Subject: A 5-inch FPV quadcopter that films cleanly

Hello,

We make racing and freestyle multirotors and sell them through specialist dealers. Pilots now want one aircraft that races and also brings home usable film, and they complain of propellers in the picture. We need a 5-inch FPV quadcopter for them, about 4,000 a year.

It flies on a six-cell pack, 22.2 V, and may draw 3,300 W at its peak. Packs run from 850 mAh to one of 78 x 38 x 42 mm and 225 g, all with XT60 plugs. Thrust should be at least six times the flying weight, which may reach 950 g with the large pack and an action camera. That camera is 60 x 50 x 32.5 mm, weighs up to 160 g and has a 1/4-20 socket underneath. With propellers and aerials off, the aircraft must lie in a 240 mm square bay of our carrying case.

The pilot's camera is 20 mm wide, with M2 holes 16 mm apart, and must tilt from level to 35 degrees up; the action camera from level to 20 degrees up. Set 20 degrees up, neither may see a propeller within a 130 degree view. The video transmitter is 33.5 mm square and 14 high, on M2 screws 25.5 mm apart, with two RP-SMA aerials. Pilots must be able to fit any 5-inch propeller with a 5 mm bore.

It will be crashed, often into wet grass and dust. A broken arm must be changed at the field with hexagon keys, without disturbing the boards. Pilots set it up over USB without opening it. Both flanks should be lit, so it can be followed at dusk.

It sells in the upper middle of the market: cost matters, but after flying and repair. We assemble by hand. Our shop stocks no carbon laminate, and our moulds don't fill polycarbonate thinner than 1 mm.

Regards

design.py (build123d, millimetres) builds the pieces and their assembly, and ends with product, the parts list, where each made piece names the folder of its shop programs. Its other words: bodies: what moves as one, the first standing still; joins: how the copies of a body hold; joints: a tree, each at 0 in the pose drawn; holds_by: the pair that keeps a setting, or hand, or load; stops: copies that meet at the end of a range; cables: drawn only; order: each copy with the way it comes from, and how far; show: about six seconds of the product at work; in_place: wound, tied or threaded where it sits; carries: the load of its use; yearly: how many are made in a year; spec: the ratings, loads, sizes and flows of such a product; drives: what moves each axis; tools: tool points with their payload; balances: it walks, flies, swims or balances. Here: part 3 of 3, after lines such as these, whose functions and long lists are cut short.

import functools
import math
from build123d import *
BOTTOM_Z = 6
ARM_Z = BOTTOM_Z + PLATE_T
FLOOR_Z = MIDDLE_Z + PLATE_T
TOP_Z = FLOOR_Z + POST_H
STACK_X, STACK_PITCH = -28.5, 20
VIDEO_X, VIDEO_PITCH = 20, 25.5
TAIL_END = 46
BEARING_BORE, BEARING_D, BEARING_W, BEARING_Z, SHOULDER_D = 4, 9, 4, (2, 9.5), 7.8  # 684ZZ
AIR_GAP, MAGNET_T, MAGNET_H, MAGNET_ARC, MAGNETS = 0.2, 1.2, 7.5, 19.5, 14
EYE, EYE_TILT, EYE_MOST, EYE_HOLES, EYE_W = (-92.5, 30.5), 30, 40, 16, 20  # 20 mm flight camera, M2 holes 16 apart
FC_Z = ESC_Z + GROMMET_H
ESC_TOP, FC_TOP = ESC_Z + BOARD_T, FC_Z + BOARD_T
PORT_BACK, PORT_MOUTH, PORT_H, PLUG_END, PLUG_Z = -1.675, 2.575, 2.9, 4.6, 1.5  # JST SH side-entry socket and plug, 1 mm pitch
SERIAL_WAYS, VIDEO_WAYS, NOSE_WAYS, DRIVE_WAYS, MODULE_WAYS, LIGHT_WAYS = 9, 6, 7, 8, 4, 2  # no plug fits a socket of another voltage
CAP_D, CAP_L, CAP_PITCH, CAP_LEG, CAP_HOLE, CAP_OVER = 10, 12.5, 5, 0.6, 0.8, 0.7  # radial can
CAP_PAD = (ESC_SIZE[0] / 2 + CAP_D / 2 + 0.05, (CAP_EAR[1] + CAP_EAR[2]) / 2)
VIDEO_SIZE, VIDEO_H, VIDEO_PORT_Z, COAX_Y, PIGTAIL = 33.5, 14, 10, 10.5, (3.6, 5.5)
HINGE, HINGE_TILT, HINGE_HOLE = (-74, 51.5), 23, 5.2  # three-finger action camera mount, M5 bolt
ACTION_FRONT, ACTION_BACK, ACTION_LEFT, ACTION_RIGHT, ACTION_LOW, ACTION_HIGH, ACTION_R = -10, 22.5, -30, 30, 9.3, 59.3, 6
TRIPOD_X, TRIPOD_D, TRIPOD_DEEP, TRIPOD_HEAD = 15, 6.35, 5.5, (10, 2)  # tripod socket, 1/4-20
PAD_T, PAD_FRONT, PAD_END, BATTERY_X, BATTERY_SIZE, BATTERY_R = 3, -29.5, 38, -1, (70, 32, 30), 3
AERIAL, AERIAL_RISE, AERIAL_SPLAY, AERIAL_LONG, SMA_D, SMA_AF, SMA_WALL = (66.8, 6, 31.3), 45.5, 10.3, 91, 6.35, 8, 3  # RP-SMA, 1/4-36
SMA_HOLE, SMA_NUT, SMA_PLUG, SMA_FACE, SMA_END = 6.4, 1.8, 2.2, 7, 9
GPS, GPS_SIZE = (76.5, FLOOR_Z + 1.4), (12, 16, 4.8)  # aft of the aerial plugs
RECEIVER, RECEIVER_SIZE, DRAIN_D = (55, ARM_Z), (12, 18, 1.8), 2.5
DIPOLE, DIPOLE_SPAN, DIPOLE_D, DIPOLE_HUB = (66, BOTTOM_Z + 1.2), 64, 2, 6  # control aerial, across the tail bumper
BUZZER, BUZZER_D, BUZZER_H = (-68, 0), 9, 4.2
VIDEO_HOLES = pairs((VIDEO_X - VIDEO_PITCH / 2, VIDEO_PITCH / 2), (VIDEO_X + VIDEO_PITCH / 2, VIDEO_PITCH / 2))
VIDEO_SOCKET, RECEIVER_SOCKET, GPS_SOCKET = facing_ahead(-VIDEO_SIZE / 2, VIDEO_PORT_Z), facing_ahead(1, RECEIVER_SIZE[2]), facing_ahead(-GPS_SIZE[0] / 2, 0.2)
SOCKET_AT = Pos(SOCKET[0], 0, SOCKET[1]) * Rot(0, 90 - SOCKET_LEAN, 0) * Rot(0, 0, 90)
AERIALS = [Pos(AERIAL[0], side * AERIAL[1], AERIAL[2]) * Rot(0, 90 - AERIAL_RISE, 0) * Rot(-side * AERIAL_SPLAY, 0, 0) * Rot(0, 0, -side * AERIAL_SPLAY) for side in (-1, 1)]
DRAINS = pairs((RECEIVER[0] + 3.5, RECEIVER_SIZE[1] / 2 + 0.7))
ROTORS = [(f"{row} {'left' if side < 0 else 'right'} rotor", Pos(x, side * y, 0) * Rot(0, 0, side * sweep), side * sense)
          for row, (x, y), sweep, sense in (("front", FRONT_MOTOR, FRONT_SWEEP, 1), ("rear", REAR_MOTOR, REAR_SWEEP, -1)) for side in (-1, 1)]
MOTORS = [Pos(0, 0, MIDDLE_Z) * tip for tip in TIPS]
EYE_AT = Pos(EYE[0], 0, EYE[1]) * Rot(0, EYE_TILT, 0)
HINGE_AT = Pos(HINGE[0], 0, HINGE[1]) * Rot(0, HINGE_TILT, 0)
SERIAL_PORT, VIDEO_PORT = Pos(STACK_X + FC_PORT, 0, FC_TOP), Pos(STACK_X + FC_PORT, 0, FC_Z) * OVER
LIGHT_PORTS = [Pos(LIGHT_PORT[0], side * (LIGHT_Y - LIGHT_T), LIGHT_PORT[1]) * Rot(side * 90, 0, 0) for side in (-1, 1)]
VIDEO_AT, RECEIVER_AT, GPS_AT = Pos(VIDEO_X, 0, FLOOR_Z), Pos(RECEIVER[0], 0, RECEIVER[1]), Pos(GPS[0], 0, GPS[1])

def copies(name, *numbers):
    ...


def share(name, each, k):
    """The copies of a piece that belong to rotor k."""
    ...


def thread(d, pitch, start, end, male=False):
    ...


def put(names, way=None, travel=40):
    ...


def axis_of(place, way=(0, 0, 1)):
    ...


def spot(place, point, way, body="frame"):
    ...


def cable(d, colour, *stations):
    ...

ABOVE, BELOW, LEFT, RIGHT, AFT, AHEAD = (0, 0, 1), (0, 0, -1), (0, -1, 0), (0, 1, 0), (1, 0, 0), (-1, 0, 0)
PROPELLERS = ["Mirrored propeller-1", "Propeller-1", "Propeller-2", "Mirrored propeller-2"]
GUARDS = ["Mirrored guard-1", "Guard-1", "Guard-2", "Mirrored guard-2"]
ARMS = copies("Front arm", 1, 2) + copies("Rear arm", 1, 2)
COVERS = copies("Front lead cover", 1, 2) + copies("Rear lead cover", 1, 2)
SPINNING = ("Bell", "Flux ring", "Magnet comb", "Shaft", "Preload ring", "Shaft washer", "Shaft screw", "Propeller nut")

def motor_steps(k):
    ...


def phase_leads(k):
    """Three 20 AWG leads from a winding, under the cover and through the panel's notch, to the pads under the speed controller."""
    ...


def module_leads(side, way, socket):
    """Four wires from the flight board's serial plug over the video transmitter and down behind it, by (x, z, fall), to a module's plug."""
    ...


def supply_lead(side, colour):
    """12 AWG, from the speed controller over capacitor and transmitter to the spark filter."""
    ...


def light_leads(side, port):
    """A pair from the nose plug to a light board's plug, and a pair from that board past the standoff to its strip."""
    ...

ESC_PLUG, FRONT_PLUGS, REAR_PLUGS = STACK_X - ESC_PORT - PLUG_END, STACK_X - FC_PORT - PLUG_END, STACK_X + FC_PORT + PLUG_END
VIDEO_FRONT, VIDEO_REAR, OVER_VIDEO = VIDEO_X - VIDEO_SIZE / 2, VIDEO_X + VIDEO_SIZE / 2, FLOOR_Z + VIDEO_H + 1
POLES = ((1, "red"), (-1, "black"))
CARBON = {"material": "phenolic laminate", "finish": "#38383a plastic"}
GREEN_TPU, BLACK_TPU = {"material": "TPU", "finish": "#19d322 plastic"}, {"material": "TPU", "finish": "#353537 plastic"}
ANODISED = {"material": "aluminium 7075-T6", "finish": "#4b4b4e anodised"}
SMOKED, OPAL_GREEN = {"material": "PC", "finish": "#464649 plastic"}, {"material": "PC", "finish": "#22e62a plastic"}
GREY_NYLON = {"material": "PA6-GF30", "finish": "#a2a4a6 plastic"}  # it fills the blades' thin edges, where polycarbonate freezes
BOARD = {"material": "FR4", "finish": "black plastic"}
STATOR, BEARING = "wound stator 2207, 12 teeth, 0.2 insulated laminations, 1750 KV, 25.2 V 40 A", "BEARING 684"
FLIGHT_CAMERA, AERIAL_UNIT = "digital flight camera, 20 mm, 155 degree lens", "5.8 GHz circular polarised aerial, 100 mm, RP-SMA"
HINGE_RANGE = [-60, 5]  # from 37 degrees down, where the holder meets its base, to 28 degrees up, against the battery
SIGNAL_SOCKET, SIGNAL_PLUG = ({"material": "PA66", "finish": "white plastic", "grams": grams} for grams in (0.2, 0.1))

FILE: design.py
PORTS = [("Drive", 1, "Speed controller-1"), ("Drive", 2, "Flight board-1"), ("Serial", 1, "Flight board-1"), ("Video", 1, "Flight board-1"), ("Nose", 1, "Flight board-1"),
         ("Light", 1, "Light board-1"), ("Light", 2, "Mirrored light board-1")]
WAYS = {"Drive": DRIVE_WAYS, "Serial": SERIAL_WAYS, "Video": VIDEO_WAYS, "Nose": NOSE_WAYS, "Light": LIGHT_WAYS, "Module": MODULE_WAYS}
SIDES = ((1, "Left", "Light board-1", "Light strip-1", LEFT, RIGHT), (2, "Right", "Mirrored light board-1", "Mirrored light strip-1", RIGHT, LEFT))

product = {
    "name": "5-inch deadcat FPV quadcopter",
    "yearly": 4000,
    "pieces": {
        "Bottom plate": {"folder": "bottom_plate", **CARBON},
        "Middle plate": {"folder": "middle_plate", **CARBON},
        "Top plate": {"folder": "top_plate", **CARBON},
        "Front arm": {"folder": "front_arm", **CARBON},
        "Rear arm": {"folder": "rear_arm", **CARBON},
        "Standoff": {"folder": "standoff", "material": "aluminium 7075-T6", "finish": "black anodised"},
        "Crossbar": {"folder": "crossbar", **ANODISED},
        "Left cheek": {"folder": "left_cheek", **ANODISED},
        "Right cheek": {"folder": "right_cheek", **ANODISED},
        "Left damper": {"folder": "left_damper", "material": "silicone", "finish": "black rubber"},
        "Right damper": {"folder": "right_damper", "material": "silicone", "finish": "black rubber"},
        "Guard": {"folder": "guard", **GREEN_TPU},
        "Mirrored guard": {"folder": "mirrored_guard", **GREEN_TPU},
        "Front lead cover": {"folder": "front_lead_cover", **SMOKED},
        "Rear lead cover": {"folder": "rear_lead_cover", **SMOKED},
        "Motor base": {"folder": "motor_base", "material": "aluminium 7075-T6", "finish": "black anodised"},
        "Bell": {"folder": "bell", **ANODISED},
        "Flux ring": {"folder": "flux_ring", "material": "mild steel S235", "finish": "zinc steel"},
        "Magnet comb": {"folder": "magnet_comb", "material": "PA6-GF30", "finish": "black plastic"},
        "Shaft": {"folder": "shaft", "material": "stainless steel 420", "finish": "steel"},
        "Propeller": {"folder": "propeller", **GREY_NYLON},
        "Mirrored propeller": {"folder": "mirrored_propeller", **GREY_NYLON},
        "Left panel": {"folder": "left_panel", **SMOKED},
        "Right panel": {"folder": "right_panel", **SMOKED},
        "Left light guide": {"folder": "left_light_guide", **OPAL_GREEN},
        "Right light guide": {"folder": "right_light_guide", **OPAL_GREEN},
        "Light board": {"folder": "light_board", **BOARD},
        "Mirrored light board": {"folder": "mirrored_light_board", **BOARD},
        "Light strip": {"folder": "light_strip", **BOARD},
        "Mirrored light strip": {"folder": "mirrored_light_strip", **BOARD},
        "Speed controller": {"folder": "speed_controller", **BOARD},
        "Flight board": {"folder": "flight_board", **BOARD},
        "Tail mount": {"folder": "tail_mount", "material": "TPU", "finish": "#48484b plastic"},
        "Tail bumper": {"folder": "tail_bumper", **BLACK_TPU},
        "Camera base": {"folder": "camera_base", **BLACK_TPU},
        "Camera holder": {"folder": "camera_holder", **GREEN_TPU},
        "Battery pad": {"folder": "battery_pad", "material": "rubber", "finish": "black rubber"},
        "Press nut": {"bought": "CLINCH M3"},  # the knurled kind that broaches into laminate
        "Spacer": {"bought": "aluminium round spacer M3 x 6, plain, outside 6", "material": "aluminium", "finish": "aluminium", "grams": 0.3},
        "Screw sleeve": {"bought": "flanged compression limiter for M3, outside 5, 2.8 long", "material": "steel", "finish": "blackened steel", "grams": 0.3},
        "Post screw": {"bought": "ISO7380 M3x16"},
        "Arm screw": {"bought": "ISO7380 M3x12"},
        "Stack screw": {"bought": "ISO7380 M3x32"},
        "Top screw": {"bought": "ISO7380 M3x6"},
        "Motor screw": {"bought": "ISO7380 M3x12"},
        "Crossbar screw": {"bought": "ISO7380 M3x10", "finish": "steel"},
        "Cheek screw": {"bought": "ISO7380 M3x8"},
        "Base screw": {"bought": "ISO7380 M3x10"},
        "Shaft screw": {"bought": "ISO7380 M2.5x5"},
        "Hinge bolt": {"bought": "ISO7380 M5x25", "finish": "steel"},
        "Hinge washer": {"bought": "ISO7089 M5"},
        "Hinge nut": {"bought": "ISO7040 M5"},
        "Stack nut": {"bought": "ISO10511 M3"},
        "Transmitter screw": {"bought": "ISO4762 M2x6"},
        "Socket screw": {"bought": "TAPPING 2.2x9.5"},
        "Shaft washer": {"bought": "ISO7089 M2.5", "finish": "brass"},
        "Preload ring": {"bought": "ORING 4x1"},
        "Camera screw": {"bought": "button head socket screw M2 x 4 with thread lock patch", "material": "steel", "finish": "steel", "grams": 0.15, "threads": [thread(2, 0.4, (0, 0, 0), (0, 0, -4), True)]},
        "Tripod screw": {"bought": "low-head tripod screw 1/4-20 x 1/4 with hexagon socket", "material": "stainless steel", "finish": "steel", "grams": 2.4,
                         "threads": [thread(TRIPOD_D, 1.27, (0, 0, 0), (0, 0, -TRIPOD_D), True)]},
        "Propeller nut": {"bought": "flanged nylon-insert lock nut M5, 8 across flats", "material": "aluminium", "finish": "grey anodised", "grams": 0.7, "threads": [thread(5, 0.8, (0, 0, 0), (0, 0, 7))]},
        "Bearing outer ring": {"bought": BEARING},
        "Bearing inner ring": {"bought": BEARING},
        "Stator core": {"bought": STATOR, "material": "silicon steel", "finish": "steel", "grams": 7.5},
        "Winding": {"bought": STATOR, "material": "copper", "finish": "copper", "grams": 5},
        "Magnet": {"bought": "arc magnet N52H 7.5 x 4 x 1.2", "material": "neodymium", "finish": "nickel", "grams": 0.29},
        "Grommet": {"bought": "silicone damping grommet M3 for a 4 mm board hole", "material": "silicone", "finish": "blue rubber", "grams": 0.16},
        "USB socket": {"bought": "USB-C receptacle, 16 pins, 5 V", "material": "stainless steel", "finish": "steel", "grams": 0.6},
        **{f"{name} socket": {"bought": f"JST SH side-entry socket, {ways} ways, 1 A", **SIGNAL_SOCKET} for name, ways in WAYS.items() if name != "Module"},
        **{f"{name} plug": {"bought": f"JST SH plug, {ways} ways, 1 A", **SIGNAL_PLUG} for name, ways in WAYS.items()},
        "Capacitor": {"bought": "solid polymer capacitor 470 uF 35 V 125 C, 14 mOhm, 5 A ripple, 10 x 12.5", "material": "aluminium", "finish": "black plastic", "grams": 1.7},
        "Video transmitter": {"bought": "digital video transmitter 5.8 GHz, 7.4 to 26.4 V 9 W", "material": "aluminium", "finish": "#505053 anodised", "grams": 20,
                              "threads": [thread(2, 0.4, (x - VIDEO_X, y, 0), (x - VIDEO_X, y, 4.5)) for x, y in VIDEO_HOLES]},
        "Flight camera": {"bought": FLIGHT_CAMERA, "material": "aluminium", "finish": "#2c2c2e anodised", "grams": 11,
                          "threads": [thread(2, 0.4, (0, side * EYE_W / 2, z), (0, side * (EYE_W / 2 - 3.5), z)) for side in (-1, 1) for z in (0, -EYE_HOLES)]},
        "Flight lens": {"bought": FLIGHT_CAMERA, "material": "glass", "finish": "#5c6066 plastic", "grams": 1},
        "Receiver": {"bought": "2.4 GHz radio receiver with U.FL and JST SH sockets, 5 V 0.1 A", "material": "FR4", "finish": "black plastic", "grams": 1.2},
        "Control aerial": {"bought": "2.4 GHz T dipole, 64 mm, on a U.FL lead", "material": "TPE", "finish": "black rubber", "grams": 1},
        "Satellite module": {"bought": "satellite navigation module with patch aerial and JST SH socket, 5 V 0.05 A", "material": "ceramic", "finish": "#b99a62 plastic", "grams": 2.6},
        "Buzzer": {"bought": "active buzzer 5 V 30 mA, 9 x 4.2", "material": "PBT", "finish": "black plastic", "grams": 0.7},
        "Battery socket": {"bought": "XT60E-M panel socket, 60 A, 180 A in bursts", "material": "PA6", "finish": "#2c2c2e plastic", "grams": 4.5},
        "Spark filter": {"bought": "anti-spark filter for XT60, 40 V 80 A, 180 A in bursts", "material": "FR4", "finish": "black plastic", "grams": 3},
        "Battery plug": {"bought": "XT60H-F plug with sheath, 60 A, 180 A in bursts", "material": "PA6", "finish": "#9a9a9c plastic", "grams": 4},
        # Deck, pad and tail also take a 1480 mAh pack, 78 x 38 x 42 and 225 g, with its middle at x = 8 and longer straps
        "Battery": {"bought": "lithium polymer flight pack 6S 22.2 V 850 mAh 150C", "material": "lithium polymer", "finish": "#29292b plastic", "grams": 135},
        "Front strap": {"bought": "hook-and-loop battery strap 10 x 200", "material": "fabric", "finish": "black fabric", "grams": 2.5},
        "Rear strap": {"bought": "hook-and-loop battery strap 10 x 220", "material": "fabric", "finish": "black fabric", "grams": 2.7},
        "Aerial socket": {"bought": "RP-SMA bulkhead socket on a U.FL pigtail", "material": "brass", "finish": "gold", "grams": 2.2,
                          "threads": [thread(SMA_D, 0.706, (0, 0, -SMA_WALL), (0, 0, SMA_FACE), True)]},
        "Aerial nut": {"bought": "thin panel nut 1/4-36, hexagon 7.9, 1.8 thick, brass", "material": "brass", "finish": "gold", "grams": 0.4, "threads": [thread(SMA_D, 0.706, (0, 0, 0), (0, 0, SMA_NUT))]},
        "Aerial plug": {"bought": AERIAL_UNIT, "material": "brass", "finish": "gold", "grams": 2.5, "threads": [thread(SMA_D, 0.706, (0, 0, SMA_PLUG), (0, 0, SMA_FACE))]},
        "Aerial": {"bought": AERIAL_UNIT, "material": "PC", "finish": "#303032 plastic", "grams": 5},
        "Action camera": {"bought": "action camera with its own cell and a 1/4-20 socket, 60 x 50 x 32.5", "material": "PC", "finish": "#3c3c3e plastic", "grams": 140,
                          "threads": [thread(TRIPOD_D, 1.27, (TRIPOD_X, 0, ACTION_LOW), (TRIPOD_X, 0, ACTION_LOW + TRIPOD_DEEP))]},
    },
    "bodies": {
        "frame": ["Bottom plate-1"],
        **{name: [f"{piece}-{k + 1}" for piece in SPINNING] + share("Magnet", MAGNETS, k) + share("Bearing inner ring", 2, k) + [PROPELLERS[k]] for k, (name, _, _) in enumerate(ROTORS)},
        "flight camera": ["Flight camera-1", "Flight lens-1", *copies("Camera screw", 1, 2, 3, 4)],
        "action camera": ["Camera holder-1", "Action camera-1", "Tripod screw-1"],
    },

    "joins": [
        *[[nut, "Middle plate-1", "press"] for nut in copies("Press nut", *range(1, 9))],
        *[[ring, f"Motor base-{k + 1}", "glue"] for k in range(4) for ring in share("Bearing outer ring", 2, k)],  # retaining compound: the base runs hot
        *[[magnet, f"Flux ring-{k + 1}", "glue"] for k in range(4) for magnet in share("Magnet", MAGNETS, k)],
        *[[f"{a}-{n}", f"{b}-{n}", how] for n in range(1, 5) for a, b, how in (("Stator core", "Motor base", "glue"), ("Flux ring", "Bell", "press"), ("Magnet comb", "Bell", "glue"), ("Shaft", "Bell", "press"))],
        *[[sleeve_copy, soft, "press"] for k, soft in enumerate(GUARDS + ["Camera base-1"]) for sleeve_copy in share("Screw sleeve", 4, k)],
        # Medium thread lock, which a hand key undoes, on the screws of the motors
        *[[screw, f"Motor base-{k + 1}", "glue"] for k in range(4) for screw in share("Motor screw", 4, k)],
        *[[f"Shaft screw-{n}", f"Shaft-{n}", "glue"] for n in range(1, 5)],
        # Double-sided tape
        *[[cover, arm_copy, "glue"] for cover, arm_copy in zip(COVERS, ARMS)],
        ["Buzzer-1", "Bottom plate-1", "glue"], ["Receiver-1", "Tail bumper-1", "glue"], ["Satellite module-1", "Tail mount-1", "glue"], ["Battery pad-1", "Top plate-1", "glue"],
        *[join for n, side, board, strip, _, _ in SIDES for join in (
            *[[f"{side} panel-1", standoff_copy, "snap"] for standoff_copy in copies("Standoff", n, n + 2, n + 4)],
            [f"{side} light guide-1", f"{side} panel-1", "glue"], [board, f"{side} light guide-1", "glue"], [strip, f"{side} light guide-1", "glue"])],
        ["USB socket-1", "Flight board-1", "solder"], ["Spark filter-1", "Battery socket-1", "solder"], *[[f"{name} socket-{n}", board, "solder"] for name, n, board in PORTS],
        ["Flight lens-1", "Flight camera-1", "glue"], ["Capacitor-1", "Speed controller-1", "solder"], ["Control aerial-1", "Tail bumper-1", "snap"],
        # Plugs hold by their sprung contacts and pull out by hand
        ["Battery plug-1", "Battery socket-1", "press"], *[[f"{name} plug-{n}", f"{name} socket-{n}", "press"] for name, n, _ in PORTS],
        ["Video plug-2", "Video transmitter-1", "press"], ["Module plug-1", "Receiver-1", "press"], ["Module plug-2", "Satellite module-1", "press"],
        *[[band, held, "tie"] for band in ("Front strap-1", "Rear strap-1") for held in ("Battery-1", "Top plate-1")],  # hook and loop
    ],
    "joints": [
        *[{"name": name, "type": "hinge", "on": "frame", "moves": name, "at": list((motor * Pos(0, 0, BEARING_Z[1])).position), "axis": [0, 0, sense]} for (name, _, sense), motor in zip(ROTORS, MOTORS)],
        {"name": "flight camera tilt", "type": "hinge", "on": "frame", "moves": "flight camera", "at": [EYE[0], 0, EYE[1]], "axis": [0, 1, 0],
         "range": [-EYE_TILT, EYE_MOST - EYE_TILT], "holds_by": ["Left damper-1", "Flight camera-1"]},
        {"name": "action camera tilt", "type": "hinge", "on": "frame", "moves": "action camera", "at": [HINGE[0], 0, HINGE[1]], "axis": [0, 1, 0],
         "range": HINGE_RANGE, "holds_by": ["Camera base-1", "Camera holder-1"]},
    ],
    "stops": [{"joint": "flight camera tilt", "at": end, "between": ["Camera screw-2", "Left damper-1"]} for end in (-EYE_TILT, EYE_MOST - EYE_TILT)]
    + [{"joint": "action camera tilt", "at": HINGE_RANGE[0], "between": ["Camera holder-1", "Camera base-1"]}],
    # 5.46 mN m an ampere: 18 A steady, 37 A in bursts; 1750 rpm a volt at 22.2 V
    # Flat out a propeller takes 0.15 N m, 27 A, at 30,000 rpm and lifts 15 N: the four give seven times the flying weight
    # Each finished rotor is balanced to G6.3, 0.03 g mm, with epoxy putty inside the bell
    "drives": [{"joint": name, "by": [f"Stator core-{k + 1}", f"Flux ring-{k + 1}"], "rated": 0.1, "peak": 0.2, "speed": 1750 * 22.2 * 6} for k, (name, _, _) in enumerate(ROTORS)],
    "tools": [{"on": "Camera holder-1", "at": list((HINGE_AT * Pos(4, 0, 35)).position), "payload_kg": 0.16}],
    "balances": True,
    # Battery rail: 6S pack, 22.2 V (25.2 V full); 9 A in a hover, 47 A steady, 110 A flat out for seconds, 150 A while all four rotors speed up.
    #   XT60, spark filter and a 12 AWG pair lead to the speed controller, its polymer capacitor and its 26 V suppressor.
    #   Each motor: one bridge of 40 V, 1.8 mOhm transistors, three soldered 20 AWG leads; back-EMF gives its speed, the bridge brakes it.
    #   Flight board: eight-wire lead (battery, ground, current, telemetry, four commands), with a suppressor of its own.
    # 12 V rail: the flight board's video converter, 2 A; the transmitter takes 0.75 A by its six-wire lead.
    #   Flight camera: fed by the transmitter through the coaxial bundle. Video aerials: one pigtail each.
    # 10 V rail: the speed controller's converter, 0.6 A; gate drivers.
    # 5 V rail: the flight board's converter, 2 A; receiver and satellite module on the serial plug, buzzer and lights on switched outputs of the nose plug.
    # 3.3 V rails: one regulator on each board, 0.1 A on the speed controller and 0.6 A on the flight board; processors, inertial sensor, barometer and log memory.
    # Stop: the radio's disarm switch or a lost link stops all four bridges; the battery plug isolates them.
    # Protection: no fuse or cell board, which would cut the motors in flight. The flight board holds the shunts' current to 150 A, watches the voltage, and warns by
    #   buzzer and radio; each bridge's controller stops a stalled motor and takes power back above 110 C.
    # The transmitter's six wires run as one round bundle
    "cables": [
        *[lead for k in range(4) for lead in phase_leads(k)],
        *[cable(3.6, colour, ((BATTERY_X + BATTERY_SIZE[0] / 2, side * 3.6, 69), AFT), ((50, side * 3.6, 70.6), (1, 0, 0.25)), ((68.5, side * 3.6, 74.6), AFT),
                ((78.6, side * 3.6, 64.5), BELOW), spot(SOCKET_AT, (side * 3.6, 0, 11), BELOW)) for side, colour in POLES],
        *[supply_lead(side, colour) for side, colour in POLES],
        *[cable(0.7, colour, ((ESC_PLUG, 3.5 - k, ESC_TOP + PLUG_Z), AHEAD), ((ESC_PLUG - 4, 3.5 - k, FC_Z - 0.7), ABOVE), ((ESC_PLUG, 3.5 - k, FC_TOP + PLUG_Z), AFT), ((FRONT_PLUGS, 3.5 - k, FC_TOP + PLUG_Z), AFT))
          for k, colour in enumerate(("red", "black", "yellow", "blue", "white", "white", "white", "white"))],
        cable(2, "grey", spot(VIDEO_PORT, (PLUG_END, 0, PLUG_Z), AFT), ((STACK_X + CAP_PAD[0] - 1, 0, ESC_TOP + CAP_OVER + CAP_D / 2 + 1.1), AFT), spot(VIDEO_AT * VIDEO_SOCKET, (PLUG_END, 0, PLUG_Z), AHEAD)),
        cable(2, "black", spot(EYE_AT, (7.5, 0, -EYE_HOLES / 2), AFT, "flight camera"), ((-77, 2, 17), AFT), ((-63, 4.5, 28), (0.4, 0, 1)), ((-50, 5, TOP_Z - 3.5), AFT),
              ((-18, 5, TOP_Z - 3.5), (1, 0.15, 0)), ((-5, 8.8, 34.5), (1, 0.05, -0.5)), spot(VIDEO_AT, (-VIDEO_SIZE / 2, COAX_Y, VIDEO_PORT_Z + PLUG_Z), (1, 0.2, -0.3))),
        *module_leads(-1, (TAIL_END + 2, FLOOR_Z + 2, 2.5), RECEIVER_AT * RECEIVER_SOCKET), *module_leads(1, (TAIL_END + 6, GPS[1] + 2, 0), GPS_AT * GPS_SOCKET),
        cable(1.1, "grey", spot(RECEIVER_AT, (3.5, RECEIVER_SIZE[1] / 2 - 2.5, RECEIVER_SIZE[2] + 1.2), (0, 1, 0.3)), ((*DRAINS[1], ARM_Z), BELOW),
              ((DRAINS[1][0] + 2, DRAINS[1][1] - 3.5, BOTTOM_Z + 0.6), (0.6, -1, 0)), ((DIPOLE[0] - 1.5, 0, DIPOLE[1] - 0.4), (1, -0.8, 0))),
        *[cable(1.1, "black", spot(place, (0, 0, -SMA_WALL - 6), BELOW), ((52, side * PIGTAIL[0], FLOOR_Z + 4.5), AHEAD), ((VIDEO_REAR, side * PIGTAIL[0], FLOOR_Z + PIGTAIL[1]), AHEAD))
          for side, place in zip((-1, 1), AERIALS)],
        *[lead for side, port in zip((-1, 1), LIGHT_PORTS) for lead in light_leads(side, port)],
        *[cable(0.7, colour, ((FRONT_PLUGS, 0.5 - pole / 2, FC_Z - PLUG_Z), AHEAD), ((-53.5, 5.4 - 0.4 * pole, FC_Z - 2.9), (-1, 0.3, -0.3)),
                ((BUZZER[0] + 3, 1 - 1.2 * pole, ARM_Z + BUZZER_H), (-0.5, -0.2, -1))) for pole, colour in POLES],
    ],
    "order": [  # the frame is stacked on a nest that holds the post screws upright as pilots and bears the arms' ends
        put("Bottom plate-1"), put(copies("Post screw", *range(1, 7)), BELOW, 20), put("Buzzer-1", ABOVE, 10), *[put(name, ABOVE, 16) for name in ARMS],
        {"group": "bumper", "steps": [put("Tail bumper-1"), put(copies("Spacer", 1, 2), ABOVE, 10), put("Control aerial-1", BELOW, 6),
                                      {"group": "receiver", "steps": [put("Receiver-1"), put("Module plug-1", AHEAD, 4)]}, put("@receiver", ABOVE, 10)]},
        put("@bumper", ABOVE, 20),
        {"group": "deck", "steps": [put("Middle plate-1"), put(copies("Press nut", *range(1, 9)), ABOVE, 8)]}, put("@deck", ABOVE, 10),
        put(copies("Arm screw", 1, 2, 3, 4), BELOW, 15), put(copies("Stack screw", 1, 2, 3, 4), BELOW, 35), put(copies("Standoff", *range(1, 7)), ABOVE, 10),
        *[step for k in range(4) for step in motor_steps(k)],
        {"group": "speed controller", "steps": [put("Speed controller-1"), put(["Drive socket-1", "Capacitor-1"], ABOVE, 10), put(copies("Grommet", 1, 2, 3, 4), BELOW, 10)]},
        put("@speed controller", ABOVE, 30),
        {"group": "transmitter", "steps": [put("Video transmitter-1"), put("Video plug-2", AHEAD, 4)]}, put("@transmitter", ABOVE, 30), put(copies("Transmitter screw", 1, 2, 3, 4), BELOW, 20),
        {"group": "tail", "steps": [
            put("Tail mount-1"), *[put(f"Aerial socket-{n}", axis_of(place, BELOW), 32) for n, place in enumerate(AERIALS, 1)],
            *[put(f"Aerial nut-{n}", axis_of(place), 10) for n, place in enumerate(AERIALS, 1)],
            {"group": "satellite", "steps": [put("Satellite module-1"), put("Module plug-2", AHEAD, 4)]}, put("@satellite", AFT, 20),
            {"group": "socket", "steps": [put("Battery socket-1"), put("Spark filter-1", axis_of(SOCKET_AT, BELOW), 8)]}, put("@socket", axis_of(SOCKET_AT), 25),
            put(copies("Socket screw", 1, 2), axis_of(SOCKET_AT), 12)]},
        put("@tail", ABOVE, 30),  # motor and battery leads are soldered now, while the speed controller lies open
        {"group": "flight board", "steps": [put("Flight board-1"), put(["USB socket-1", "Drive socket-2", "Serial socket-1"], ABOVE, 6), put(["Video socket-1", "Nose socket-1"], BELOW, 6),
                                            put(copies("Grommet", 5, 6, 7, 8), BELOW, 10), put("Video plug-1", AFT, 4), put("Nose plug-1", AHEAD, 4)]},
        put("@flight board", ABOVE, 30), put(copies("Drive plug", 1, 2), AHEAD, 4), put("Serial plug-1", AFT, 4), put(copies("Stack nut", 1, 2, 3, 4), ABOVE, 10),
        {"group": "nose", "steps": [
            put("Left cheek-1"), put("Crossbar-1", RIGHT, 10), put("Crossbar screw-1", LEFT, 15), put("Left damper-1", RIGHT, 10),
            put(["Flight camera-1", "Flight lens-1"], RIGHT, 10), put(copies("Camera screw", 1, 2), LEFT, 12),
            put("Right damper-1", RIGHT, 10), put(copies("Camera screw", 3, 4), RIGHT, 12), put("Right cheek-1", RIGHT, 10), put("Crossbar screw-2", RIGHT, 15)]},
        put("@nose", ABOVE, 40), put(copies("Cheek screw", 1, 2), BELOW, 12),
        *[step for n, side, board, strip, out, inward in SIDES for step in (
            {"group": f"{side.lower()} side", "steps": [put(f"{side} panel-1"), put(f"{side} light guide-1", inward, 15), put([board, strip], inward, 12),
                                                        put(f"Light socket-{n}", inward, 6), put(f"Light plug-{n}", AFT, 6)]},
            put(f"@{side.lower()} side", out, 14))],
        put(COVERS, ABOVE, 10), put("Top plate-1", ABOVE, 20), put(copies("Top screw", 1, 2, 3, 4), ABOVE, 10),
        {"group": "camera base", "steps": [put("Camera base-1"), put(share("Screw sleeve", 4, 4), ABOVE, 6)]}, put("@camera base", ABOVE, 10), put(copies("Base screw", 1, 2, 3, 4), ABOVE, 12),
        *[put([f"Aerial plug-{n}", f"Aerial-{n}"], axis_of(place), 10) for n, place in enumerate(AERIALS, 1)],
        put("Battery pad-1", ABOVE, 10), put("Battery-1", ABOVE, 20), {"put": ["Front strap-1", "Rear strap-1"], "in_place": "wound"},
        {"group": "payload", "steps": [put("Camera holder-1"), put("Action camera-1", LEFT, 60), put("Tripod screw-1", axis_of(HINGE_AT, BELOW), 12)]},
        put("@payload", ABOVE, 30), put("Hinge bolt-1", LEFT, 28), put("Hinge washer-1", RIGHT, 15), put("Hinge nut-1", RIGHT, 15),
        put(PROPELLERS, ABOVE, 16), put(copies("Propeller nut", 1, 2, 3, 4), ABOVE, 10), put("Battery plug-1", axis_of(SOCKET_AT), 12),
    ],
    "show": [
        {"move": {"flight camera tilt": -EYE_TILT, "action camera tilt": -HINGE_TILT}, "seconds": 1},
        {"move": {"flight camera tilt": 0, "action camera tilt": 0}, "seconds": 1},
        {"light": True, "seconds": 0.3},
        {"move": {name: 720 for name, _, _ in ROTORS}, "seconds": 1.5, "steady": True},
        {"move": {name: 2520 if "front" in name else 3240 for name, _, _ in ROTORS}, "seconds": 2.5, "steady": True},
    ],
    "carries": [{"on": ["Battery pad-1"], "newtons": 20}],  # a 250 g pack at 8 g
    "spec": {"grams": 850, "volts": 22.2, "watts": 3300, "loads": [{"on": f"Motor base-{n}", "newtons": 16, "way": list(ABOVE)} for n in range(1, 5)]},
}
